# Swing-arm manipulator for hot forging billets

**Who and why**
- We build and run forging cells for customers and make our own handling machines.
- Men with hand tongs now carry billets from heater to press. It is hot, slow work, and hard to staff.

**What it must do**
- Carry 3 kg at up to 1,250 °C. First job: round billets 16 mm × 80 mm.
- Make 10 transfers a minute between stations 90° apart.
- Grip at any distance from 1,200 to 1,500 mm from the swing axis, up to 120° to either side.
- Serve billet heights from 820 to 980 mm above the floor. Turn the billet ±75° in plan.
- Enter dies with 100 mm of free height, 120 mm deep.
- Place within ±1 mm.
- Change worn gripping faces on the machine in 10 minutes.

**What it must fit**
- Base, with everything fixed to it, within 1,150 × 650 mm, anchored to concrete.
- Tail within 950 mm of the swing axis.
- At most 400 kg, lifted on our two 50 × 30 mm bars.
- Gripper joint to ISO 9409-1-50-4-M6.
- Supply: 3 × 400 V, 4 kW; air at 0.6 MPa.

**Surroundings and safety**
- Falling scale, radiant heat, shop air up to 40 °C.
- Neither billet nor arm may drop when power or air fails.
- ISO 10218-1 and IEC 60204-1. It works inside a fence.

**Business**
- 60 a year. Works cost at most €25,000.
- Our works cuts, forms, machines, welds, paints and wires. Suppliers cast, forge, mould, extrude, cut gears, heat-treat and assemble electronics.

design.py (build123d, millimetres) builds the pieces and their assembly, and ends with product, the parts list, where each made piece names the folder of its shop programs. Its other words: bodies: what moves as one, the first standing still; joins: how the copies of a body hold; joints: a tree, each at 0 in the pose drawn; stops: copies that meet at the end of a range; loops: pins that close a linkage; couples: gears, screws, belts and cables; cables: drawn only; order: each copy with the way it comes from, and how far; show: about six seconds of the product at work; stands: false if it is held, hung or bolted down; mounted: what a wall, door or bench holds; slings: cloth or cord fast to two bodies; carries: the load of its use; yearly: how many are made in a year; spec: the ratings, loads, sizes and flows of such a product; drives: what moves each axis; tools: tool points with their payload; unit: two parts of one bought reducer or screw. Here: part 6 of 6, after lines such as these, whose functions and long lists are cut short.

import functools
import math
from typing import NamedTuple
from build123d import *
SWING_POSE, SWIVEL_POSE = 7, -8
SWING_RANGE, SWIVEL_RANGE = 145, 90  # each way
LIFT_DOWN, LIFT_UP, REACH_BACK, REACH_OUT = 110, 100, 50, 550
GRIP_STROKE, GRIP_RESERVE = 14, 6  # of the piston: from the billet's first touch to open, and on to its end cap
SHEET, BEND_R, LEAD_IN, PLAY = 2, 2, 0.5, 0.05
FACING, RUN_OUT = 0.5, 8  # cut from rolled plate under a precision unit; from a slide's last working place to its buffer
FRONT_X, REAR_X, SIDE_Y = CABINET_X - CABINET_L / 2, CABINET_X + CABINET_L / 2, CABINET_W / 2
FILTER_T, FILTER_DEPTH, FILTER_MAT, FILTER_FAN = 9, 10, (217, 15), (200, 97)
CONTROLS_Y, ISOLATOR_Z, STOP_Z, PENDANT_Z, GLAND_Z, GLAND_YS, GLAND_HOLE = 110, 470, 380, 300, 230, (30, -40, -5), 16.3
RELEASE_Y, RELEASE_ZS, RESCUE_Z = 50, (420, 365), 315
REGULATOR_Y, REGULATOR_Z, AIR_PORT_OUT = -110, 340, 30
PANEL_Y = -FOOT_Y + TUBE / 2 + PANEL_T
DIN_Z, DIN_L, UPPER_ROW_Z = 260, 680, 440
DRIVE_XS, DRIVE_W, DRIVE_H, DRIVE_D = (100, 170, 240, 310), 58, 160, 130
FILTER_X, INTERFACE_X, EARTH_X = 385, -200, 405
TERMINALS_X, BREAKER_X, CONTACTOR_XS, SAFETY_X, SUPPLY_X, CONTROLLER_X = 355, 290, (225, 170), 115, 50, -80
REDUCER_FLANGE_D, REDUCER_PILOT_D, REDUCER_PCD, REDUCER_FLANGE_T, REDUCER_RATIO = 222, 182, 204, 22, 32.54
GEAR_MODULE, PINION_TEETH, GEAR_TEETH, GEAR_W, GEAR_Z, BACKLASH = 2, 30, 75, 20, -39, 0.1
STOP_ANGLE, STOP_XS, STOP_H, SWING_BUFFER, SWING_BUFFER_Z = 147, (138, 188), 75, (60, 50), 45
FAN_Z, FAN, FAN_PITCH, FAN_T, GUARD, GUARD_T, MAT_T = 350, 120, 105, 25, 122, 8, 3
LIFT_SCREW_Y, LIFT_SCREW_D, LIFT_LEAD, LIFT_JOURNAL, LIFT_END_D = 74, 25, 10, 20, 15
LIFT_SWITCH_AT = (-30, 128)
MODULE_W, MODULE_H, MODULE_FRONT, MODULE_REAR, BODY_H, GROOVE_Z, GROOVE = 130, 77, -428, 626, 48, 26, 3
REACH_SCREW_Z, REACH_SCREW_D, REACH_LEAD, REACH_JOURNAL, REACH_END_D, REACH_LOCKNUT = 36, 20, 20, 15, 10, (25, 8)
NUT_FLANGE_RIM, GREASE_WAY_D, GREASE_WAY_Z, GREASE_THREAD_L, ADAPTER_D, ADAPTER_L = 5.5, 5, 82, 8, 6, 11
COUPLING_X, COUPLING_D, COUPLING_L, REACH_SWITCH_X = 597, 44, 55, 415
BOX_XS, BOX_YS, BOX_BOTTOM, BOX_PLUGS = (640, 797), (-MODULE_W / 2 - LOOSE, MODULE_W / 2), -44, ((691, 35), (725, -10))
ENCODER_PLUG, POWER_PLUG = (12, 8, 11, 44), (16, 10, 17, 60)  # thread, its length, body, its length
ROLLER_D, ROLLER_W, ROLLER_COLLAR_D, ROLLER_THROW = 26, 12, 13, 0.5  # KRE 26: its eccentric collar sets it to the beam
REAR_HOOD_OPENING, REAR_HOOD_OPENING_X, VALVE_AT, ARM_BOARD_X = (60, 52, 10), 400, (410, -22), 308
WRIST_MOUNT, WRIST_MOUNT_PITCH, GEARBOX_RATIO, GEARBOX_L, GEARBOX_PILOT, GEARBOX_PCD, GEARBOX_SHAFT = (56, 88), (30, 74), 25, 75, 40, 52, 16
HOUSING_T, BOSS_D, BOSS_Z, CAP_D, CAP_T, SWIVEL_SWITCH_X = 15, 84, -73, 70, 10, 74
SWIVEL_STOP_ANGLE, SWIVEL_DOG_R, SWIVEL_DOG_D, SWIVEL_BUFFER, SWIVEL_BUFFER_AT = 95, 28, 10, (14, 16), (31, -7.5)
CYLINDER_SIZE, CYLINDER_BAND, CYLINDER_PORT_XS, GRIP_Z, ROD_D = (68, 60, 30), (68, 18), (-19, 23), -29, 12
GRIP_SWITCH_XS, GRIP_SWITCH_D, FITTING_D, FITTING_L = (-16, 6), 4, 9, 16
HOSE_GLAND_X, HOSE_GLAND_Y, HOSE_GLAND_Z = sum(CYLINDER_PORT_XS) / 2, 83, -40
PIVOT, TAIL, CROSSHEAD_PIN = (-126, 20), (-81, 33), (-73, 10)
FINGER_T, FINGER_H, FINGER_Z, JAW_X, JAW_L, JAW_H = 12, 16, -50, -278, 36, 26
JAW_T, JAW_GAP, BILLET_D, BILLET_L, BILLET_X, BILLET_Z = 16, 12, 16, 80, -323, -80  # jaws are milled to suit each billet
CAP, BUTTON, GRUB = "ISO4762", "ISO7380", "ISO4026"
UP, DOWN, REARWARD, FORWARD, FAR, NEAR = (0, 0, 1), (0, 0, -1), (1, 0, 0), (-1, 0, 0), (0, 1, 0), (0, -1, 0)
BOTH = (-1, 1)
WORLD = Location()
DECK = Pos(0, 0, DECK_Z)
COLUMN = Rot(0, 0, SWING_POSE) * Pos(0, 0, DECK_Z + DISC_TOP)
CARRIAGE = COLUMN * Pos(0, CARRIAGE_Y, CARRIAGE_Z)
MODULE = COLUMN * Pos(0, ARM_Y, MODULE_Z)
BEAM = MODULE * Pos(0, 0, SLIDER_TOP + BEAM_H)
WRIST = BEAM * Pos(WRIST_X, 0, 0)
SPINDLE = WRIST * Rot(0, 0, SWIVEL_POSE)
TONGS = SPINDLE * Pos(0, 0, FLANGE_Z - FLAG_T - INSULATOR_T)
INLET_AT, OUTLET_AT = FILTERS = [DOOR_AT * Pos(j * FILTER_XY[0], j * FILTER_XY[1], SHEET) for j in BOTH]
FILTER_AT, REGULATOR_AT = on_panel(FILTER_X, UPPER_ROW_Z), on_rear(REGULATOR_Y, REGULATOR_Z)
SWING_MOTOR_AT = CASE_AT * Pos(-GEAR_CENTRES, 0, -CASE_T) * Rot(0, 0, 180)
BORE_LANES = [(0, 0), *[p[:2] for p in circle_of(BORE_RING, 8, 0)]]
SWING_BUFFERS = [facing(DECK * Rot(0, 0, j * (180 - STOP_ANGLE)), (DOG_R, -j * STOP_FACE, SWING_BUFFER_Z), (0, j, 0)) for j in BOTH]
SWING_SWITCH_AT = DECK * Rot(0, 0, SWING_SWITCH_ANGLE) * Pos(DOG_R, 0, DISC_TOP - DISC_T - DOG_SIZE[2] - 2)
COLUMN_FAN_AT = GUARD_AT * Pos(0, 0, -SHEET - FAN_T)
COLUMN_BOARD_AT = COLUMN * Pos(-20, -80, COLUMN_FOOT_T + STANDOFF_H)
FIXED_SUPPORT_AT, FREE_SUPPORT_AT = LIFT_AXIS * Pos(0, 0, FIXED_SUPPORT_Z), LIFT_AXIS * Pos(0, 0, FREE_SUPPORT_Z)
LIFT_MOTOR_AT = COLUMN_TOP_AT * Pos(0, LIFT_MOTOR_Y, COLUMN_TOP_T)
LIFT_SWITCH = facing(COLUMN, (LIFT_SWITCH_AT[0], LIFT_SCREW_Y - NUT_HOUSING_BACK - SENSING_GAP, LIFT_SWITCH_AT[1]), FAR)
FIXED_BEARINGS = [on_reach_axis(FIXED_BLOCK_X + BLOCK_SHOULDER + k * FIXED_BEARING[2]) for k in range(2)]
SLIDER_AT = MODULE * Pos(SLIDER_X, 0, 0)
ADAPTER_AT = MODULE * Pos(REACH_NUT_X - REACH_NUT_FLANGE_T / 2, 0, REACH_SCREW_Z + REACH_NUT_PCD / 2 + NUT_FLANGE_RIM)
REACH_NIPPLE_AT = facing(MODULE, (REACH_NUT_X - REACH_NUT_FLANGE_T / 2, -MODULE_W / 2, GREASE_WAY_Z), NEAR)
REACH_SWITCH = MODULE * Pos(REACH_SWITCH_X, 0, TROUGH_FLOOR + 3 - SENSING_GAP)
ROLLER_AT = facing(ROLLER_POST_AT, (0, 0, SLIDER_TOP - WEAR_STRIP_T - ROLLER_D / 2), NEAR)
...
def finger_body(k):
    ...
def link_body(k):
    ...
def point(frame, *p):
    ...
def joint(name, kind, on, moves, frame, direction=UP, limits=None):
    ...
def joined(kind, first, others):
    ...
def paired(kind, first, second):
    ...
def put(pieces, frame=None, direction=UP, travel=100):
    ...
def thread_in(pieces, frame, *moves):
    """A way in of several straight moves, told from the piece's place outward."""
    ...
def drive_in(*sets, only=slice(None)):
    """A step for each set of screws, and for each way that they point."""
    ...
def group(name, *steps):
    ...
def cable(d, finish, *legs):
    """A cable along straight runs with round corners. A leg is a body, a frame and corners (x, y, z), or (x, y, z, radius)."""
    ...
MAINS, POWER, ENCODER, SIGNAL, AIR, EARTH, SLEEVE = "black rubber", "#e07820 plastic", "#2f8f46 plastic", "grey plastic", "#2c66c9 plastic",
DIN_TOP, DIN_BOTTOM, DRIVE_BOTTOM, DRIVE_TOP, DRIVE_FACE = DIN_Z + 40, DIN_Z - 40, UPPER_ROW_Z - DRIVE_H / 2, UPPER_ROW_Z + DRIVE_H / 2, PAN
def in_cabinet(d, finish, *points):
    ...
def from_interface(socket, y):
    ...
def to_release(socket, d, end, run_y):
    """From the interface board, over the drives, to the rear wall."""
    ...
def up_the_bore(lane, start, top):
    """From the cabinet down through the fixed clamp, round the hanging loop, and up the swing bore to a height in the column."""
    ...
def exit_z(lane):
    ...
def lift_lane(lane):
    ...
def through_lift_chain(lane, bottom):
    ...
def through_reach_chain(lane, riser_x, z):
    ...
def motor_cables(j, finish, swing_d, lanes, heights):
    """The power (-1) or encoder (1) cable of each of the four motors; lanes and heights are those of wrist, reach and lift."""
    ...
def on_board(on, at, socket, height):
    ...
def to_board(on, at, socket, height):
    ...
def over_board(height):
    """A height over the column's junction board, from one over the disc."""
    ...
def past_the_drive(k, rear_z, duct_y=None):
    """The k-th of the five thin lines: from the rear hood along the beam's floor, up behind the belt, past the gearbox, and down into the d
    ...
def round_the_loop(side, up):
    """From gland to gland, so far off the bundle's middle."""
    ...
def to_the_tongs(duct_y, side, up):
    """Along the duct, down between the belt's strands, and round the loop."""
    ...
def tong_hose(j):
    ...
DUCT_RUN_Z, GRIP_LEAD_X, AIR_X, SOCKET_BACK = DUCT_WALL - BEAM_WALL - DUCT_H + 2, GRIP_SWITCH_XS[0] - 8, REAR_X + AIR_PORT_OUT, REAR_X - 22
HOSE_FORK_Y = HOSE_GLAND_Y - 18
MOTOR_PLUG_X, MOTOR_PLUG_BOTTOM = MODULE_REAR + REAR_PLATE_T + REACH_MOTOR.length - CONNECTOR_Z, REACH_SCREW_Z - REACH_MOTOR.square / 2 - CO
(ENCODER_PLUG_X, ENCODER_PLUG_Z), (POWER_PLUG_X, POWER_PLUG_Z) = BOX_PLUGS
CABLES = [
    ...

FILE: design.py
    in_cabinet(5, SIGNAL, *from_interface("safety relay", PANEL_Y + 105), (SAFETY_X - 15, PANEL_Y + 105, 325), (SAFETY_X - 15, PANEL_Y + 105, DIN_TOP)),
    # From the interface board
    *[in_cabinet(4, SIGNAL, *from_interface("brakes", PANEL_Y + out), (-60, PANEL_Y + out, 565), (x, PANEL_Y + out, 565), (x, PANEL_Y + out, DRIVE_TOP)) for x, out in zip(DRIVE_XS[2:], (45, 55))],
    in_cabinet(7, SIGNAL, *from_interface("controller", PANEL_Y + 60), (CONTROLLER_X - 40, PANEL_Y + 60, 360), (CONTROLLER_X - 40, PANEL_Y + 60, DIN_TOP)),
    in_cabinet(4, SIGNAL, *from_interface("pressure switch", -62), (-252, -62, 210), (400, -62, 210), (470, GLAND_YS[2], GLAND_Z), *[(REAR_X + 45, y, z) for y, z in ((GLAND_YS[2], GLAND_Z), (GLAND_YS[2], REGULATOR_Z + 15), (REGULATOR_Y + 22, REGULATOR_Z + 15))]),
    in_cabinet(4, SIGNAL, *from_interface("swing switch", -85), (INTERFACE_X - 20, -85, 535), (45, -85, 535), (45, 70, 535), (*point(SWING_SWITCH_AT, 0, 0, 0)[:2], 535), point(SWING_SWITCH_AT, 0, 0, -60)),
    in_cabinet(4, SIGNAL, *from_interface("fan", -100), (-25, -100, 545), (60, -30, 530), (60, 60, 400), *[point(INLET_AT, FILTER_FAN[0] / 2 + x, 0, -FILTER_FAN[1] / 2) for x in (50, 0)]),
    *[to_release(f"{axis} release", 5, (REAR_X - 48, RELEASE_Y + 8 * j, z), -130 + 4 * j) for axis, j, z in zip(("lift", "swing"), BOTH, RELEASE_ZS)],
    to_release("rescue", 4, (REAR_X - ENCODER_PLUG[1], RELEASE_Y, RESCUE_Z), -142),
    cable(8, SIGNAL, *up_the_bore(6, [*from_interface("column", -110), (50, -110, UPPER_ROW_Z + 66), (50, BORE_LANES[6][1], UPPER_ROW_Z + 66)], 90), to_board("column", COLUMN_BOARD_AT, "in", over_board(90))),
    # Motors and encoders; in the box, from the connectors to the reach motor
    *motor_cables(-1, POWER, 11, (3, 7, 0), (482, 433, 412)),
    *motor_cables(1, ENCODER, 6, (2, 8, 4), (468, 447, 385)),
    cable(7, POWER, ("carriage", MODULE, [(POWER_PLUG_X, BOX_YS[0] - SHEET + POWER_PLUG[1], POWER_PLUG_Z), (POWER_PLUG_X, -50, POWER_PLUG_Z), (POWER_PLUG_X - 8, -CONNECTOR_Y, REACH_CABLE_Z), (MOTOR_PLUG_X - CONNECTOR_L / 2, -CONNECTOR_Y, REACH_CABLE_Z)])),
    cable(5, ENCODER, ("carriage", MODULE, [(ENCODER_PLUG_X, BOX_YS[0] - SHEET + ENCODER_PLUG[1], ENCODER_PLUG_Z), (ENCODER_PLUG_X, -43.5, ENCODER_PLUG_Z), (ENCODER_PLUG_X, -43.5, REACH_CABLE_Z), (ENCODER_PLUG_X, CONNECTOR_Y, REACH_CABLE_Z), (MOTOR_PLUG_X - CONNECTOR_L / 2, CONNECTOR_Y, REACH_CABLE_Z)])),
    # From the junction boards
    cable(6, SIGNAL, on_board("column", COLUMN_BOARD_AT, "out", over_board(exit_z(2))), *through_reach_chain(2, REAR_HOOD_OPENING_X + 5, 45), ("beam", BEAM, [(REAR_HOOD_OPENING_X + 5, 15, 45)]), to_board("beam", ARM_BOARD_AT, "in", 33)),
    cable(4, SIGNAL, on_board("column", COLUMN_BOARD_AT, "B", over_board(exit_z(6))), *through_lift_chain(6, -60), ("carriage", MODULE, [(lift_lane(6), 0, -60), (REACH_SWITCH_X, 0, -60)]), ("carriage", REACH_SWITCH, [(0, 0, -40)])),
    cable(4, SIGNAL, ("column", LIFT_SWITCH, [(0, 0, -40), (0, 0, -80)]), to_board("column", COLUMN_BOARD_AT, "A", over_board(LIFT_SWITCH_AT[1]))),
    cable(4, SIGNAL, on_board("column", COLUMN_BOARD_AT, "coil", 170), ("column", COLUMN_FAN_AT, [(-48, -FAN - 3, FAN_T / 2), (-48, -FAN / 2, FAN_T / 2)])),
    cable(4, SIGNAL, on_board("beam", ARM_BOARD_AT, "coil", 33), ("beam", VALVE, [(-40, 0, 45), (-17, 0, 45)])),
    cable(4, SIGNAL, on_board("beam", ARM_BOARD_AT, "A", 28), past_the_drive(1, 40, 0), ("beam", WRIST, [(SWIVEL_SWITCH_X, 0, DUCT_RUN_Z)]), ("beam", SWIVEL_SWITCH, [(0, 0, -55)])),
    cable(4, SIGNAL, on_board("beam", ARM_BOARD_AT, "B", 36), past_the_drive(4, 48)),
    cable(2.5, SIGNAL, on_board("beam", ARM_BOARD_AT, "C", 44), past_the_drive(3, 56, 10), *to_the_tongs(10, 0, 3),
          ("tongs", TONGS, [(HOSE_GLAND_X, HOSE_FORK_Y + 3, HOSE_GLAND_Z + 3)]), ("tongs", GRIP_SWITCH_AT, [(GRIP_LEAD_X, 17, 0), (GRIP_LEAD_X, 0, 0), (GRIP_SWITCH_XS[0], 0, 0)])),
    # Air
    cable(8, AIR, ("base", REGULATOR_AT, [(-57, y, AIR_PORT_OUT) for y in (-70, -18)])),
    cable(8, AIR, *up_the_bore(1, [(AIR_X, REGULATOR_Y + 18, REGULATOR_Z), (AIR_X, -55, REGULATOR_Z), *[(REAR_X + 52, GLAND_YS[1], z) for z in (280, GLAND_Z)], (472, GLAND_YS[1], GLAND_Z), (472, GLAND_YS[1], 285), (472, 75, 285), (105, 75, 285), (105, 0, 285)], exit_z(3)),
          *through_reach_chain(3, REAR_HOOD_OPENING_X + 18, 18), ("beam", VALVE, [(REAR_HOOD_OPENING_X + 18 - VALVE_AT[0], 13, 18)])),
    *[tong_hose(j) for j in BOTH],
    cable(10, SLEEVE, *round_the_loop(0, 0)),
]

ORDER = [
    put("Floor"), put("Foot pad 4", WORLD), put("Lifting tube 2, Loop bracket", WORLD), put("Post 4", WORLD),
    put("Long rail-1, Long rail-2", WORLD, NEAR), put("Long rail-3, Long rail-4", WORLD, FAR), put("Cross rail 2", WORLD), put("Deck pad 8", WORLD),
    put("Front skin", WORLD, UP, 520), put("Rear skin", WORLD, UP, 520),
    put("Rivet nut 4", WORLD, FAR, 20), put("Door nut 12", WORLD, NEAR, 8), put("Socket nut 8, Regulator nut 2, Vent nut 4, Resistor standoff 2", WORLD, FORWARD, 14), put("Earth stud-1", WORLD, REARWARD, 15),
    put("Earth lug-1", WORLD, FORWARD, 12), put("Earth nut-1", WORLD, FORWARD, 12),
    put("Foot nut 4", WORLD, DOWN, 20), put("Levelling foot 4", WORLD, DOWN, 70),
    group("electrics",
          put("Electrical plate"), put("Mounting rail", WORLD, FAR), *drive_in(DIN_SCREWS),
          put("Controller", WORLD, FORWARD, 300), *[put(piece, WORLD, REARWARD, 400) for piece in ("Power supply", "Safety relay", "Contactor-2", "Contactor-1", "Breaker", "Terminal block")],
          put("Wrist drive, Axis drive 2, Swing drive, Mains filter, Standoff 4", WORLD, FAR), put("Interface board, Earth lug-5", WORLD, FAR),
          *drive_in(DEVICE_SCREWS, INTERFACE_SCREWS), *drive_in(EARTH_SCREWS, only=slice(1))),
    thread_in("@electrics", WORLD, (0, 19, 0), (0, 0, 500)), thread_in("Plate screw 4", WORLD, (0, 200, 0), (0, 0, 500)),
    put("Bore clamp-2", WORLD, UP, 400), *drive_in(LOOP_CLAMP_SCREWS),
    *[thread_in(pieces, WORLD, (-90, 0, 0), (0, 0, 450)) for pieces in ("Gland nut 3, Fine nut-3, Resistor gland 2", "Stop contacts, Release contacts 2", "Isolator")],
    put("Isolator handle, Stop button, Release button 2, Rescue socket, Pendant socket, Line socket, Gland 3, Resistor gland nut 2, Filter regulator", WORLD, REARWARD, 30),
    put("Braking resistor", WORLD, REARWARD), *drive_in(ISOLATOR_SCREWS, SOCKET_SCREWS, REGULATOR_SCREWS, RESISTOR_SCREWS),
    group("vent hood", put("Vent hood"), put("Vent lid-1", WORLD), put("Vent lid-2", WORLD, DOWN)), put("@vent hood", WORLD, REARWARD), *drive_in(VENT_SCREWS),
    group("swing motor", put("Swing motor, Swing rotor"), put("Pinion", WORLD), *drive_in(PINION_SCREWS)),
    group("swing stop", put("Swing stop"), put("Stop dowel-1", WORLD, DOWN), *[put(f"Swing buffer-{k + 1}", at, UP, 15) for k, at in enumerate(SWING_BUFFERS)]),
    group("deck",
          put("Deck"), put("Reducer O-ring", WORLD), put("Reducer case, Reducer output, Reducer input", WORLD), *drive_in(REDUCER_SCREWS),
          put("Centre gear", WORLD, DOWN), *drive_in(GEAR_SCREWS), put("Case dowel, Case diamond pin", WORLD, DOWN), put("Gear case", WORLD, DOWN), *drive_in(CASE_SCREWS),
          put("Bore liner", WORLD, DOWN, 190), *drive_in(LINER_SCREWS), put("@swing motor", WORLD, DOWN), *drive_in(SWING_MOTOR_SCREWS),
          put("@swing stop", WORLD), *drive_in(STOP_SCREWS),
          put("Swing switch", WORLD), put("Fine nut-1", WORLD, UP, 45), put("Grease nipple, Earth lug-6", WORLD, DOWN), *drive_in(EARTH_SCREWS, only=slice(1, 2))),
    put("@deck", WORLD, UP, 280), *drive_in(DECK_SCREWS), put("Tie bracket", WORLD), *drive_in(TIE_SCREWS),
    group("disc", put("Swing dog"), put("Stop dowel-2", WORLD), put("Disc", WORLD), *drive_in(DOG_SCREWS), put("Column dowel, Column diamond pin", WORLD)),
    put("@disc", WORLD), *drive_in(DISC_SCREWS),
    *[group(f"drum {k}", put(f"Drum flange-{k}"), put(f"Drum wall-{k}", WORLD), put(f"Drum rim-{k}", WORLD)) for k in (1, 2)],
    put("@drum 1", WORLD, UP, 120), put("@drum 2", WORLD, UP, 120), *drive_in(DRUM_SCREWS),
    group("column frame", put("Column foot"), put("Rail plate", WORLD), put("Rib 2", WORLD)),
    put("@column frame", WORLD), *drive_in(FOOT_SCREWS), put("Bore clamp-1, Earth lug-7, Earth lug-8", WORLD), *drive_in(BORE_CLAMP_SCREWS, COLUMN_EARTH_SCREWS),
    put("Standoff-5, Standoff-6, Standoff-7, Standoff-8", WORLD), put("Junction board-1", WORLD), *drive_in(COLUMN_BOARD_SCREWS),
    put("Limit switch-1", COLUMN, FAR, 45), put("Switch nut-1", COLUMN, NEAR, 25),
    put("Lift rail 2", COLUMN, FAR), *drive_in(LIFT_RAIL_SCREWS), put("Lift block-1, Lift block-3", WORLD, UP, 320), put("Lift block-2, Lift block-4", WORLD, UP, 230),
    group("lift screw",
          put("Lift screw, Lift nut"), put("Angled nipple", COLUMN, REARWARD, 20), put("Nut housing", WORLD, DOWN, 240), *drive_in(LIFT_NUT_SCREWS),
          put("Fall buffer", WORLD, DOWN, 70), put("Free support, Free support race", WORLD, DOWN, 40),
          put("Lift buffer", WORLD, UP, 130), put("Fixed support, Fixed support race", WORLD, UP, 110), put("Lift locknut", WORLD, UP, 70)),
    group("master saddle", put("Saddle-1"), put("Saddle dowel, Saddle diamond pin", COLUMN, FAR)),
    put("Fall block", COLUMN, FAR), *drive_in(FALL_BLOCK_SCREWS), put("@lift screw", COLUMN, FAR), *drive_in(FIXED_SUPPORT_SCREWS, FREE_SUPPORT_SCREWS),
    put("@master saddle", COLUMN, FAR), put("Saddle-2", COLUMN, FAR), *drive_in(LIFT_BLOCK_SCREWS),
    put("Column top", WORLD), *drive_in(TOP_SCREWS), put("Screw pulley", WORLD), *drive_in(SCREW_PULLEY_SCREWS),
    group("lift motor", put("Lift motor, Lift rotor"), put("Lift mount", WORLD), *drive_in(LIFT_MOTOR_SCREWS), put("Motor pulley", WORLD), *drive_in(MOTOR_PULLEY_SCREWS)),
    put("@lift motor", WORLD, UP, 170), {"put": ["Lift belt-1"], "in_place": "threaded"}, *drive_in(LIFT_MOUNT_SCREWS),
    group("shelf", put("Shelf"), put("Gusset 2", WORLD, DOWN)),
    group("carriage", put("Carriage plate"), put("Shelf dowel, Shelf diamond pin", COLUMN, FAR), put("@shelf", COLUMN, FAR), *drive_in(GUSSET_SCREWS), put("Lift driver", COLUMN, REARWARD), *drive_in(LIFT_DRIVER_SCREWS)),
    put("@carriage", COLUMN, FAR), *drive_in(SADDLE_SCREWS, NUT_HOUSING_SCREWS),
    group("top ledge", put("Top ledge"), put("Shell nut-1, Shell nut-2, Shell nut-3, Shell nut-4", WORLD, DOWN, 10)),
    group("back ledge", put("Back ledge"), put("Shell nut-5, Shell nut-6, Shell nut-7, Shell nut-8", COLUMN, FAR, 10)),
    group("column rear", put("Column rear"), put("Shell nut-9, Shell nut-10", COLUMN, FORWARD, 10), put("Earth stud-3", COLUMN, REARWARD), put("Earth lug-3", COLUMN, FORWARD), put("Earth nut-3", COLUMN, FORWARD)),
    group("shell", put("Column wrap"), put("@top ledge", WORLD, DOWN, 30), put("@back ledge", COLUMN, FAR, 30), put("Column front", COLUMN, FORWARD), put("@column rear", COLUMN, REARWARD)),

    put("@shell", WORLD, UP, 520), *drive_in(SHELL_SCREWS), put("Top panel", WORLD), *drive_in(TOP_PANEL_SCREWS), put("Blanking plug", WORLD),
    group("guard", put("Fan guard"), put("Guard mat", COLUMN, FAR)),
    group("back", put("Fan cover"), put("Fan cover side-1", COLUMN, FORWARD), put("Fan cover side-2", COLUMN, REARWARD), put("Back panel", COLUMN, FAR),
          put("Column fan", COLUMN, FAR, 120), put("@guard", COLUMN, NEAR), *drive_in(GUARD_SCREWS), put("Guard nut 4", COLUMN, FAR, 120)),
    put("@back", COLUMN, NEAR), *drive_in(BACK_PANEL_SCREWS), put("Lower bellows, Upper bellows", COLUMN, FAR, 60),
    put("Cable grommet, Chain anchor", COLUMN, REARWARD), *drive_in(ANCHOR_SCREWS), put("Lift chain, Lift chain end", COLUMN, REARWARD), *drive_in(LIFT_CHAIN_SCREWS, LIFT_END_SCREWS),
    group("fixed block", put("Fixed block"), *[put(f"Fixed bearing outer-{k}, Fixed bearing inner-{k}", MODULE, REARWARD, 40) for k in (1, 2)],
          put("Reach buffer 2", MODULE, FORWARD), put("Block dowel-1, Block diamond pin-1", WORLD, DOWN)),
    group("free block", put("Free block"), put("Free bearing outer, Free bearing inner", MODULE, FORWARD), put("Reach buffer-3, Reach buffer-4", MODULE, REARWARD), put("Block dowel-2, Block diamond pin-2", WORLD, DOWN)),
    group("reach screw",
          put("Reach screw, Reach nut"), put("Nut bracket", MODULE, REARWARD, 320), *drive_in(REACH_NUT_SCREWS), put("@free block", MODULE, FORWARD), put("Circlip", MODULE, FORWARD, 20),
          put("@fixed block", MODULE, REARWARD), put("Reach locknut", MODULE, REARWARD, 70), put("Retainer", MODULE, REARWARD), *drive_in(RETAINER_SCREWS), put("Grease adapter", WORLD, UP, 20)),
    group("reach motor", put("Reach motor, Reach rotor"), put("Coupling", MODULE, FORWARD), *drive_in(COUPLING_MOTOR_SCREWS)),
    group("box floor", put("Box floor"), put("Box nut 4", WORLD, UP, 8)),
    group("box",
          put("Box shell"), put("@box floor", WORLD, DOWN, 130), put("Earth stud-4", MODULE, FAR), *[thread_in(piece, MODULE, (0, -15, 0), (0, 0, 30), (-120, 0, 0)) for piece in ("Earth lug-4", "Earth nut-4")],
          put("Encoder plug, Power plug", MODULE, NEAR, 20), thread_in("Fine nut-2, Gland nut-4", MODULE, (0, 15, 0), (0, 0, 20), (-120, 0, 0))),
    group("roller", put("Roller foot"), put("Roller post", WORLD), *drive_in(ROLLER_POST_SCREWS), put("Roller stud, Roller", MODULE, NEAR), put("Roller nut", MODULE, FAR)),
    group("module",
          put("Reach body"), put("Module dowel, Module diamond pin", WORLD, DOWN), put("Limit switch-2", WORLD, DOWN, 20), put("Switch nut-2", WORLD, DOWN, 40), put("Reach rail 2", WORLD), *drive_in(REACH_RAIL_SCREWS),
          put("Reach block-1, Reach block-2", MODULE, REARWARD, 420), put("Reach block-3, Reach block-4", MODULE, REARWARD, 270),
          put("@reach screw", WORLD), *drive_in(FIXED_BLOCK_SCREWS, FREE_BLOCK_SCREWS), put("Slider", WORLD), *drive_in(REACH_BLOCK_SCREWS, NUT_BRACKET_SCREWS), put("Beam dowel, Beam diamond pin", WORLD), put("Grease nipple-2", MODULE, NEAR, 15),
          put("Front plate", MODULE, FORWARD), put("Rear plate", MODULE, REARWARD), *drive_in(FRONT_PLATE_SCREWS, REAR_PLATE_SCREWS),
          put("@reach motor", MODULE, REARWARD), *drive_in(REACH_MOTOR_SCREWS, COUPLING_SCREW_SCREWS),
          # The box's leads are plugged into the motor through the window, and then the lid goes on
          put("@box", MODULE, REARWARD, 160), *drive_in(BOX_SCREWS), put("Box lid", WORLD, DOWN), *drive_in(BOX_LID_SCREWS),
          put("@roller", MODULE, FORWARD), *drive_in(ROLLER_FOOT_SCREWS, ROLLER_HEEL_SCREWS),
          put("Front bellows, Rear bellows", WORLD), put("Tray", MODULE, FAR), *drive_in(TRAY_SCREWS), put("Twin clamp", WORLD, DOWN), *drive_in(TWIN_CLAMP_SCREWS)),
    put("@module", WORLD), *drive_in(MODULE_SCREWS),
    group("wrist drive",
          put("Gearbox case, Gearbox output, Gearbox input"), put("Wrist mount", WORLD, DOWN), *drive_in(GEARBOX_SCREWS), put("Small pulley", WORLD, DOWN), *drive_in(SMALL_PULLEY_SCREWS),
          put("Wrist motor, Wrist rotor", WORLD), *drive_in(WRIST_MOTOR_SCREWS)),
    group("cap", put("Bearing cap"), put("Spindle seal", WORLD, DOWN)),
    group("wrist",
          put("Wrist housing"), *[put(f"Wrist bearing outer-{k}, Wrist bearing inner-{k}", WORLD, DOWN, 40) for k in (2, 1)], put("@cap", WORLD, DOWN), *drive_in(CAP_SCREWS),
          put("Spindle", WORLD, DOWN), put("Spindle spacer", WORLD), put("Spindle key", SPINDLE, REARWARD, 10), put("Large pulley", WORLD), put("Spindle locknut", WORLD), *drive_in(SWIVEL_DOG),
          put("Band", WORLD), *drive_in(HOUSING_SCREWS), put("Swivel switch", WORLD), put("Switch nut-3", WORLD, DOWN, 50)),
    group("tip", put("Tip plate"), put("Stop bar, Tip dowel, Tip diamond pin", WORLD, DOWN), *drive_in(STOP_BAR_SCREWS), put("Swivel buffer 2", BEAM, FORWARD)),
    group("hood", put("Hood"), put("Hood side-1", BEAM, NEAR), put("Hood side-2", BEAM, FAR), put("Oval plate", BEAM, NEAR), put("Die detector", WORLD, DOWN), *drive_in(DETECTOR_SCREWS)),
    group("rear hood", put("Rear hood"), put("Rear hood side", BEAM, NEAR), put("Rear hood cable side", BEAM, FAR), put("Hood trim", WORLD, DOWN)),
    group("duct", put("Duct"), *[thread_in(f"Duct nut-{k}", BEAM, (0, 0, -2), (20 * i, 0, 0)) for k, i in zip((1, 2), BOTH)]),
    group("beam", put("Beam"), put("Wear strip", WORLD, DOWN), put("@duct", BEAM, FORWARD, 360), *drive_in(DUCT_REAR_SCREWS)),
    put("@beam", WORLD), *drive_in(BEAM_SCREWS), put("Beam plug", BEAM, REARWARD), put("Cable bushing 5", WORLD),
    # The belt slides in from the mouth; the small pulley is lowered into its loop at the window's front, and the large one rises into its other end
    put("Wrist belt", BEAM, FORWARD, 540), thread_in("@wrist drive", BEAM, (-90, 0, 0), (0, 0, 100)),
    put("@tip", WORLD), *drive_in(TIP_SCREWS, DUCT_FRONT_SCREWS), put("@wrist", WORLD, DOWN), *drive_in(BAND_SCREWS),
    group("jack", put("Jack bar"), put("Jack screw", BEAM, FORWARD, 30)),
    thread_in("@jack", BEAM, (-5, 0, 0), (0, 0, 100)), *drive_in(JACK_BAR_SCREWS, WRIST_MOUNT_SCREWS), put("Belt cover", BEAM, NEAR), *drive_in(BELT_COVER_SCREWS),
    put("Reach chain, Reach chain end", WORLD, UP, 120), *drive_in(REACH_CHAIN_SCREWS), put("Reach driver", WORLD), *drive_in(REACH_DRIVER_SCREWS, REACH_END_SCREWS),
    put("Valve, Standoff-9, Standoff-10, Standoff-11, Standoff-12", WORLD), put("Junction board-2", WORLD), *drive_in(VALVE_SCREWS, ARM_BOARD_SCREWS),
    put("@hood", WORLD, UP, 160), put("@rear hood", WORLD), *drive_in(HOOD_SCREWS, REAR_HOOD_SCREWS),
    put("Tool dowel", WORLD, DOWN), put("Swivel flag", WORLD, DOWN), put("Insulator", WORLD, DOWN), put("Tong top", WORLD, DOWN), *drive_in(TOOL_SCREWS),
    *[group(f"finger {k + 1}",
            put(f"Lever-{k + 1}"), put(f"Pivot bush-{2 * k + 1}", LEVERS[k]), put(f"Pivot bush-{2 * k + 2}", LEVERS[k], DOWN), put(f"Tail bush-{k + 1}", LEVERS[k]),
            put(f"Holder-{k + 1}", HOLDERS[k], FAR), *drive_in(HOLDER_SCREWS, only=slice(2 * k, 2 * k + 2)),
            put(f"Finger-{k + 1}", HOLDERS[k], FAR), *drive_in(FINGER_SCREWS, only=slice(2 * k, 2 * k + 2)),
            put(f"Jaw-{k + 1}", HOLDERS[k], NEAR), put(f"Jaw washer-{2 * k + 1}, Jaw washer-{2 * k + 2}", HOLDERS[k], NEAR, 10), *drive_in(JAW_SCREWS, only=slice(2 * k, 2 * k + 2))) for k in range(2)],
    group("linkage",
          put("Cylinder, Piston"), put("Grip switch, Air fitting 2", TONGS, FAR), put("Port plug 2", TONGS, NEAR), put("Tong post", TONGS, FORWARD), put("Post dowel", WORLD), *drive_in(CYLINDER_SCREWS),
          put("Rod shim", TONGS, FORWARD), put("Crosshead", TONGS, FORWARD), *drive_in(CROSSHEAD_SCREWS),
          put("Link-2, Link-4", WORLD), put("Link-1, Link-3", WORLD, DOWN), put("@finger 1", TONGS, NEAR), put("@finger 2", TONGS, FAR), put("Link pin 4", WORLD),
          put("Pin clip-1, Pin clip-3", TONGS, REARWARD, 8), put("Pin clip-2, Pin clip-4", TONGS, REARWARD, 8)),
    group("cartridge", put("Tong bottom"), put("Pivot pin 2", WORLD), put("@linkage", WORLD), *drive_in(POST_SCREWS)),
    put("@cartridge", WORLD, DOWN), *drive_in(TONG_SCREWS, PIVOT_SCREWS), put("Billet", TONGS, FORWARD),
    group("hose bracket", put("Hose bracket"), put("Hose gland-2", TONGS, FAR, 20), put("Hose gland nut", TONGS, NEAR, 20)),
    put("@hose bracket", TONGS, FAR), *drive_in(HOSE_BRACKET_SCREWS), put("Hose gland-1", WORLD, DOWN, 20),
    group("door", put("Door"), put("Earth stud-2", WORLD, FAR), put("Earth lug-2, Door gasket", WORLD, NEAR), put("Earth nut-2", WORLD, NEAR), put("Filter fan, Outlet filter", WORLD, FAR, 120), *drive_in(FILTER_SCREWS)),
    put("@door", WORLD, FAR, 120), *drive_in(DOOR_SCREWS), put("Inlet mat, Outlet mat", WORLD, FAR), put("Inlet grille, Outlet grille", WORLD, FAR),
]

SIDES = ("left", "right")

product = {
    "name": "Swing-arm forging manipulator",
    "yearly": 60,
    "pieces": {
        **{name: {"folder": name.lower().replace(" ", "_"), "material": material, "finish": finish, **({"threads": THREADS[name]} if name in THREADS else {})} for material, finish, names in MADE for name in names.split(", ")},
        **BOUGHT,
        **{s.name: {"bought": f"{s.standard} M{s.d}x{s.length}"} for s in FASTENERS},
        JAW_SCREWS.name: {"bought": f"{CAP} M{JAW_SCREWS.d}x{JAW_SCREWS.length}", "material": "stainless steel 420"},
    },
    "bodies": {
        "base": [],
        "swing rotor": body("swing rotor", "Swing rotor, Pinion"),
        "swing input": body("swing input", "Reducer input, Centre gear"),
        "column": body("column", "Reducer output, Disc, Swing dog, Stop dowel-2, Column dowel, Column diamond pin, Column foot, Rail plate, Rib 2, Column top, Lift rail 2, Fixed support, Free support, Lift buffer, Fall buffer, Fall block, Lift mount, Lift motor, Lift belt",
                       "Limit switch-1, Switch nut-1, Junction board-1, Standoff-5, Standoff-6, Standoff-7, Standoff-8, Column wrap, Column front, Column rear, Top ledge, Back ledge, Top panel, Back panel",
                       "Fan cover, Fan cover side 2, Column fan, Fan guard, Guard mat, Cable grommet, Chain anchor, Lift chain, Lower bellows, Upper bellows, Shell nut 10, Guard nut 4, Blanking plug",
                       "Bore clamp-1, Earth stud-3, Earth nut-3, Earth lug-3, Earth lug-7, Earth lug-8"),
        "lift rotor": body("lift rotor", "Lift rotor, Motor pulley"),
        "lift screw": body("lift screw", "Lift screw, Fixed support race, Free support race, Lift locknut, Screw pulley"),
        "carriage": body("carriage", "Lift block 4, Saddle 2, Lift nut, Angled nipple, Nut housing, Carriage plate, Shelf, Gusset 2, Lift driver, Lift chain end, Reach body, Reach rail 2, Fixed block, Free block",
                         "Fixed bearing outer 2, Free bearing outer, Retainer, Reach buffer 4, Front plate, Rear plate, Reach motor, Box shell, Box floor, Box lid, Box nut 4, Encoder plug, Power plug, Fine nut-2, Gland nut-4",
                         "Limit switch-2, Switch nut-2, Tray, Reach chain, Roller foot, Roller post, Roller stud, Roller nut, Twin clamp, Front bellows, Rear bellows",
                         "Saddle dowel, Saddle diamond pin, Shelf dowel, Shelf diamond pin, Module dowel, Module diamond pin, Block dowel 2, Block diamond pin 2, Earth stud-4, Earth lug-4, Earth nut-4"),
        "reach screw": body("reach screw", "Reach screw, Fixed bearing inner 2, Free bearing inner, Circlip, Reach locknut, Coupling, Reach rotor"),
        "roller": each("Roller"),
        "beam": body("beam", "Reach block 4, Reach nut, Nut bracket, Grease adapter, Grease nipple-2, Slider, Beam, Wear strip, Beam plug, Cable bushing 5, Reach driver, Reach chain end, Wrist mount, Gearbox case, Wrist motor, Wrist belt, Hood, Hood side 2, Oval plate, Die detector",
                     "Rear hood, Rear hood side, Rear hood cable side, Hood trim, Valve, Junction board-2, Standoff-9, Standoff-10, Standoff-11, Standoff-12, Beam dowel, Beam diamond pin, Duct, Duct nut 2, Belt cover, Jack bar",
                     "Tip plate, Tip dowel, Tip diamond pin, Stop bar, Swivel buffer 2, Band, Wrist housing, Hose gland-1, Wrist bearing outer 2, Bearing cap, Spindle seal, Swivel switch, Switch nut-3"),
        "wrist rotor": each("Wrist rotor, Gearbox input"),
        "wrist output": body("wrist output", "Gearbox output, Small pulley"),
        "tongs": body("tongs", "Spindle, Wrist bearing inner 2, Spindle spacer, Spindle key, Large pulley, Spindle locknut, Swivel flag, Insulator, Tool dowel, Tong top, Tong post, Post dowel, Tong bottom, Cylinder, Air fitting 2, Port plug 2, Grip switch, Pivot pin 2, Billet",
                      "Hose bracket, Hose gland-2, Hose gland nut"),
        "piston": body("piston", "Piston, Rod shim, Crosshead"),
        **{f"{side} finger": finger_body(k) for k, side in enumerate(SIDES)},
        **{f"{side} link": link_body(k) for k, side in enumerate(SIDES)},
    },
    "joins": [
        # MAG fillet welds on the frames, TIG seams on the sheet
        *joined("weld", "Floor", "Foot pad 4, Lifting tube 2, Loop bracket, Front skin, Rear skin"), *paired("weld", "Foot pad 4", "Post 4"),
        *joined("weld", "Post-1, Post-3", "Long rail-1, Long rail-2"), *joined("weld", "Post-2, Post-4", "Long rail-3, Long rail-4"),
        *paired("weld", "Post 4", "Cross rail-1, Cross rail-1, Cross rail-2, Cross rail-2"),
        *paired("weld", "Deck pad 8", "Post-1, Post-2, Long rail-2, Long rail-4, Long rail-2, Long rail-4, Post-3, Post-4"),
        *joined("weld", "Rear skin", "Front skin"), *joined("weld", "Vent hood", "Vent lid 2"), *paired("snap", "Inlet grille, Outlet grille", "Filter fan, Outlet filter"),
        *paired("weld", "Drum wall 2, Drum wall 2", "Drum flange 2, Drum rim 2"),
        *joined("weld", "Column foot", "Rail plate, Rib 2"), *joined("weld", "Rail plate", "Rib 2"), *joined("weld", "Shelf", "Gusset 2"),
        *joined("weld", "Column wrap", "Column front, Column rear, Top ledge, Back ledge"), *joined("weld", "Fan cover", "Fan cover side 2, Back panel"),
        *joined("weld", "Box shell", "Box floor"), *joined("weld", "Hood", "Hood side 2"), *joined("weld", "Rear hood", "Rear hood side, Rear hood cable side"),
        *joined("clamp", "Mounting rail", "Terminal block, Breaker, Contactor 2, Safety relay, Power supply, Controller"),
        *joined("press", "Deck", "Case dowel, Case diamond pin"), *joined("press", "Disc", "Column dowel, Column diamond pin"), *joined("press", "Tong post", "Post dowel"), *joined("press", "Spindle", "Tool dowel"),
        *paired("press", "Stop dowel 2", "Swing stop, Swing dog"), *joined("press", "Saddle-1", "Saddle dowel, Saddle diamond pin"), *joined("press", "Carriage plate", "Shelf dowel, Shelf diamond pin"),
        *joined("press", "Reach body", "Module dowel, Module diamond pin"), *paired("press", "Block dowel 2, Block diamond pin 2", "Fixed block, Free block, Fixed block, Free block"),
        *joined("press", "Slider", "Beam dowel, Beam diamond pin"), *joined("press", "Tip plate", "Tip dowel, Tip diamond pin"), *joined("press", "Tong bottom", "Pivot pin 2"),
        *joined("press", "Rear skin", "Door nut 12, Socket nut 8, Regulator nut 2, Vent nut 4, Resistor standoff 2"), *paired("press", "Earth stud 4", "Rear skin, Door, Column rear, Box shell"),
        *paired("press", "Shell nut 10", ", ".join(["Top ledge"] * 4 + ["Back ledge"] * 4 + ["Column rear"] * 2)), *paired("crimp", "Rivet nut 4", "Long rail 2, Long rail 2"),
        *joined("press", "Free support race", "Lift screw"), *joined("press", "Free bearing inner", "Reach screw"), *joined("snap", "Reach screw", "Circlip"),
        *joined("press", "Beam", "Beam plug"), *joined("press", "Duct", "Duct nut 2"), *joined("press", "Box floor", "Box nut 4"), *joined("snap", "Beam", "Cable bushing 5"), *joined("snap", "Column rear", "Cable grommet"), *joined("snap", "Top panel", "Blanking plug"),
        *paired("clamp", "Rear hood cable side, Cylinder", "Hood trim, Grip switch"),
        *joined("press", "Bearing cap", "Spindle seal"), *paired("press", "Pivot bush 4", "Lever-1, Lever-1, Lever-2, Lever-2"), *paired("press", "Tail bush 2", "Lever 2"),
        *paired("glue", "Fall buffer, Lift buffer, Door gasket", "Free support, Fixed support, Door"), *joined("glue", "Oval plate", "Hood side-1"), *joined("glue", "Wear strip", "Beam"),
        # The bellows hang on glued hook-and-loop tape, and peel off for greasing
        *joined("glue", "Lower bellows", "Disc, Carriage plate"), *joined("glue", "Upper bellows", "Column wrap, Carriage plate"),
        *joined("glue", "Front bellows", "Front plate, Slider"), *joined("glue", "Rear bellows", "Rear plate, Slider"),
    ],
    "joints": [
        joint("swing", "hinge", "base", "column", COLUMN * Pos(0, 0, -60), limits=[-SWING_RANGE - SWING_POSE, SWING_RANGE - SWING_POSE]),
        joint("swing input", "hinge", "base", "swing input", DECK),
        joint("swing rotor", "hinge", "base", "swing rotor", SWING_MOTOR_AT),
        joint("lift", "slide", "column", "carriage", CARRIAGE, limits=[-LIFT_DOWN, LIFT_UP]),
        joint("lift screw", "hinge", "column", "lift screw", FIXED_SUPPORT_AT),
        joint("lift rotor", "hinge", "column", "lift rotor", LIFT_MOTOR_AT),
        joint("reach", "slide", "carriage", "beam", SLIDER_AT * Pos(0, 0, BODY_H), FORWARD, [-REACH_BACK, REACH_OUT]),
        joint("reach screw", "hinge", "carriage", "reach screw", FIXED_BEARINGS[1]),
        joint("roller", "hinge", "carriage", "roller", ROLLER_AT * Pos(0, 0, ROLLER_W / 2)),
        joint("swivel", "hinge", "beam", "tongs", WRIST_BEARINGS[1], limits=[-SWIVEL_RANGE - SWIVEL_POSE, SWIVEL_RANGE - SWIVEL_POSE]),
        joint("wrist output", "hinge", "beam", "wrist output", GEARBOX_AT),
        joint("wrist rotor", "hinge", "beam", "wrist rotor", GEARBOX_AT * Pos(0, 0, GEARBOX_L)),
        joint("grip", "slide", "tongs", "piston", CYLINDER_AT, REARWARD, [0, GRIP_STROKE]),
        *[joint(f"{side} finger", "hinge", "tongs", f"{side} finger", TONGS * Pos(PIVOT[0], j * PIVOT[1], GRIP_Z)) for j, side in zip(BOTH, SIDES)],
        *[joint(f"{side} link", "hinge", "piston", f"{side} link", CROSSHEAD_AT * Pos(0, j * CROSSHEAD_PIN[1], 0)) for j, side in zip(BOTH, SIDES)],
    ],
    "loops": [{"between": [f"{side} link", f"{side} finger"], "at": point(TONGS, TAIL[0], j * TAIL[1], GRIP_Z), "axis": list(UP)} for j, side in zip(BOTH, SIDES)],

    "couples": [
        {"follows": "swing input", "drive": "swing", "ratio": REDUCER_RATIO, "between": ["Reducer input-1", "Reducer output-1"], "unit": True},
        {"follows": "swing rotor", "drive": "swing input", "ratio": -GEAR_TEETH / PINION_TEETH, "between": ["Pinion-1", "Centre gear-1"]},
        {"follows": "lift screw", "drive": "lift", "ratio": -360 / LIFT_LEAD, "between": ["Lift screw-1", "Lift nut-1"], "unit": True},
        {"follows": "lift rotor", "drive": "lift screw", "between": ["Motor pulley-1", "Screw pulley-1"], "belt": "Lift belt-1"},
        {"follows": "reach screw", "drive": "reach", "ratio": 360 / REACH_LEAD, "between": ["Reach screw-1", "Reach nut-1"], "unit": True},
        {"follows": "roller", "drive": "reach", "between": ["Roller-1", "Wear strip-1"], "friction": True},
        {"follows": "wrist output", "drive": "swivel", "between": ["Small pulley-1", "Large pulley-1"], "belt": "Wrist belt-1"},
        {"follows": "wrist rotor", "drive": "wrist output", "ratio": GEARBOX_RATIO, "between": ["Gearbox input-1", "Gearbox output-1"], "unit": True},
    ],
    # The ranges are the controller's; each axis meets its buffers a little past them. The grip's 0 is the billet's first touch; without one the piston runs on through its reserve to the end cap
    "stops": [
        *[{"joint": "swing", "at": j * STOP_ANGLE - SWING_POSE, "between": ["Swing dog-1", f"Swing buffer-{k}"]} for j, k in ((1, 1), (-1, 2))],
        {"joint": "lift", "at": -LIFT_DOWN - RUN_OUT, "between": ["Nut housing-1", "Fall buffer-1"]},
        {"joint": "lift", "at": LIFT_UP + RUN_OUT, "between": ["Lift nut-1", "Lift buffer-1"]},
        {"joint": "reach", "at": -REACH_BACK - RUN_OUT, "between": ["Slider-1", "Reach buffer-1"]},
        {"joint": "reach", "at": REACH_OUT + RUN_OUT, "between": ["Slider-1", "Reach buffer-4"]},
        *[{"joint": "swivel", "at": j * SWIVEL_STOP_ANGLE - SWIVEL_POSE, "between": ["Swivel dog-1", f"Swivel buffer-{k}"]} for j, k in ((1, 1), (-1, 2))],
        {"joint": "grip", "at": GRIP_STROKE, "between": ["Piston-1", "Cylinder-1"]},
    ],
    "slings": [["Lower bellows-1", "column", "carriage"], ["Upper bellows-1", "column", "carriage"], ["Front bellows-1", "carriage", "beam"], ["Rear bellows-1", "carriage", "beam"]],
    # Rated torque x ratio x efficiency: 4.8 x 81 x 0.78; 2.4 on a lead of 10 x 0.9; 2.4 on a lead of 20 x 0.9; 0.64 x 50 x 0.85, its peak held to the belt's 45; 830 mm2 at 0.5 and 0.6 MPa
    "drives": [
        {"joint": "swing", "by": ["Swing motor-1", "Swing rotor-1"], "rated": 300, "peak": 900, "speed": 220, "brake": True},
        {"joint": "lift", "by": ["Lift motor-1", "Lift rotor-1"], "rated": 1350, "peak": 4000, "speed": 500, "brake": True},
        {"joint": "reach", "by": ["Reach motor-1", "Reach rotor-1"], "rated": 670, "peak": 2000, "speed": 1000},
        {"joint": "swivel", "by": ["Wrist motor-1", "Wrist rotor-1"], "rated": 27, "peak": 45, "speed": 360},
        {"joint": "grip", "by": ["Cylinder-1", "Piston-1"], "rated": 410, "peak": 490, "speed": 65},
    ],
    "tools": [{"on": "Tong top-1", "at": point(TONGS, JAW_X, 0, BILLET_Z), "payload_kg": 3}],
    "carries": [{"on": each("Jaw 2"), "newtons": 45}],  # the payload while the lift speeds up
    # Mains, 3 x 400 V: gland, isolator, terminals, breaker C10, filter, contactors 1 and 2, then the four drives, all in 4 x 1.5 mm2.
    # DC link: three jumpers join the drives' links, so that the swing drive's chopper and the braking resistor take what the lift gives back.
    # Earth: from the earth terminals a wire each to the electrical plate, skin, door, deck and column, and from there to the column's shell; the motor box from its motor's earth core;
    # the carriage and the beam by their motors' earth cores. The covers' screw seats are masked from the powder.
    # 24 V 10 A from the power supply: controller, safety relay, the drives' logic and encoders (which so keep their counts over a stop), contactor coils, interface board, brakes, fans, valve and sensors.
    # Swing motor (3.3 A, 10 peak), lift and reach motors (2.6 A, 8 peak), wrist motor (0.9 A, 3 peak): each on its drive, by an orange screened cable; a brake's pair comes from the interface board to the drive's terminals, and runs on in that cable.
    # Encoders: each to its drive by a green cable. The reach motor's two cables plug into its box. The controller reaches the drives by a chained bus.
    # Safety relay, in, two channels each: stop button; the pendant's stop, enabling switch, mode key and reset; by the line socket the fence gate, and the stop and reset at the desk outside the fence; also the resistor's cut-out.
    # It tells the controller at once, which brakes all axes along their path; 0.5 s later it opens each drive's safe torque off, both contactors, and, by separate contacts, the 24 V of the brakes and that of the valve. Only a reset closes them again.
    # Brake release (ISO 10218-1, 5.13): a guarded button for the lift and one for the swing, on the rear wall, each feeds its brake for as long as it is held, past safety relay and controller, while the drives stay dead.
    # They draw on the unswitched 24 V or, with the mains off, on a battery at the rescue socket. The arm is slung first; its drive's dynamic brake lets it sink only slowly.
    # With the key on "teach", the enabling switch stands in for the gate, and the tool moves at 250 mm/s at most.
    # Interface board: switches both brakes, the valve's two coils and the fans; takes the swing switch and the pressure switch directly. The press's signals go from the line socket to the controller.
    # One grey multicore goes on to the column's junction board (fan, lift and reach switches), and from there to the arm's (valve, swivel switch, grip switch, and the die detector, which sees whether the upper die is out of the arm's way).
    # Air, 0.6 MPa: dump valve and filter regulator outside the cabinet, an unbroken 8 hose to the valve, two 4 hoses of PTFE to the cylinder, which share a glass-fibre sleeve with the grip switch's lead in the loop. Without power the valve stays as it is, and its check valves keep the grip if the air fails.
    "cables": CABLES,
    "order": ORDER,
    "show": [
        {"move": {"grip": GRIP_STROKE, "lift": 60}, "seconds": 0.5},
        {"move": {"reach": 480, "swing": -35, "swivel": 35}, "seconds": 1.1},
        {"move": {"lift": -60}, "seconds": 0.5},
        {"move": {"grip": 0}, "seconds": 0.3},
        {"move": {"lift": 90}, "seconds": 0.5},
        {"move": {"reach": 60, "swing": 60, "swivel": -60}, "seconds": 1.2},
        {"move": {"reach": 480}, "seconds": 0.7},
        {"move": {"lift": -60}, "seconds": 0.5},
        {"move": {"grip": GRIP_STROKE}, "seconds": 0.3},
        {"move": {"reach": 0, "swing": 0, "swivel": 0, "lift": 0, "grip": 0}, "seconds": 1.1},
    ],
    "mounted": each("Levelling foot 4"),
    "stands": False,  # anchored to the floor through its feet, inside a fence
    "spec": {
        "grams": 340000, "volts": 400, "watts": 4000,
        "flows": [{"of": "grease", "bar": 10, "in": point(REACH_NIPPLE_AT, 0, 0, -GREASE_THREAD_L - 2), "out": point(ADAPTER_AT, 0, 0, -10), "bore": 2}],
    },
}
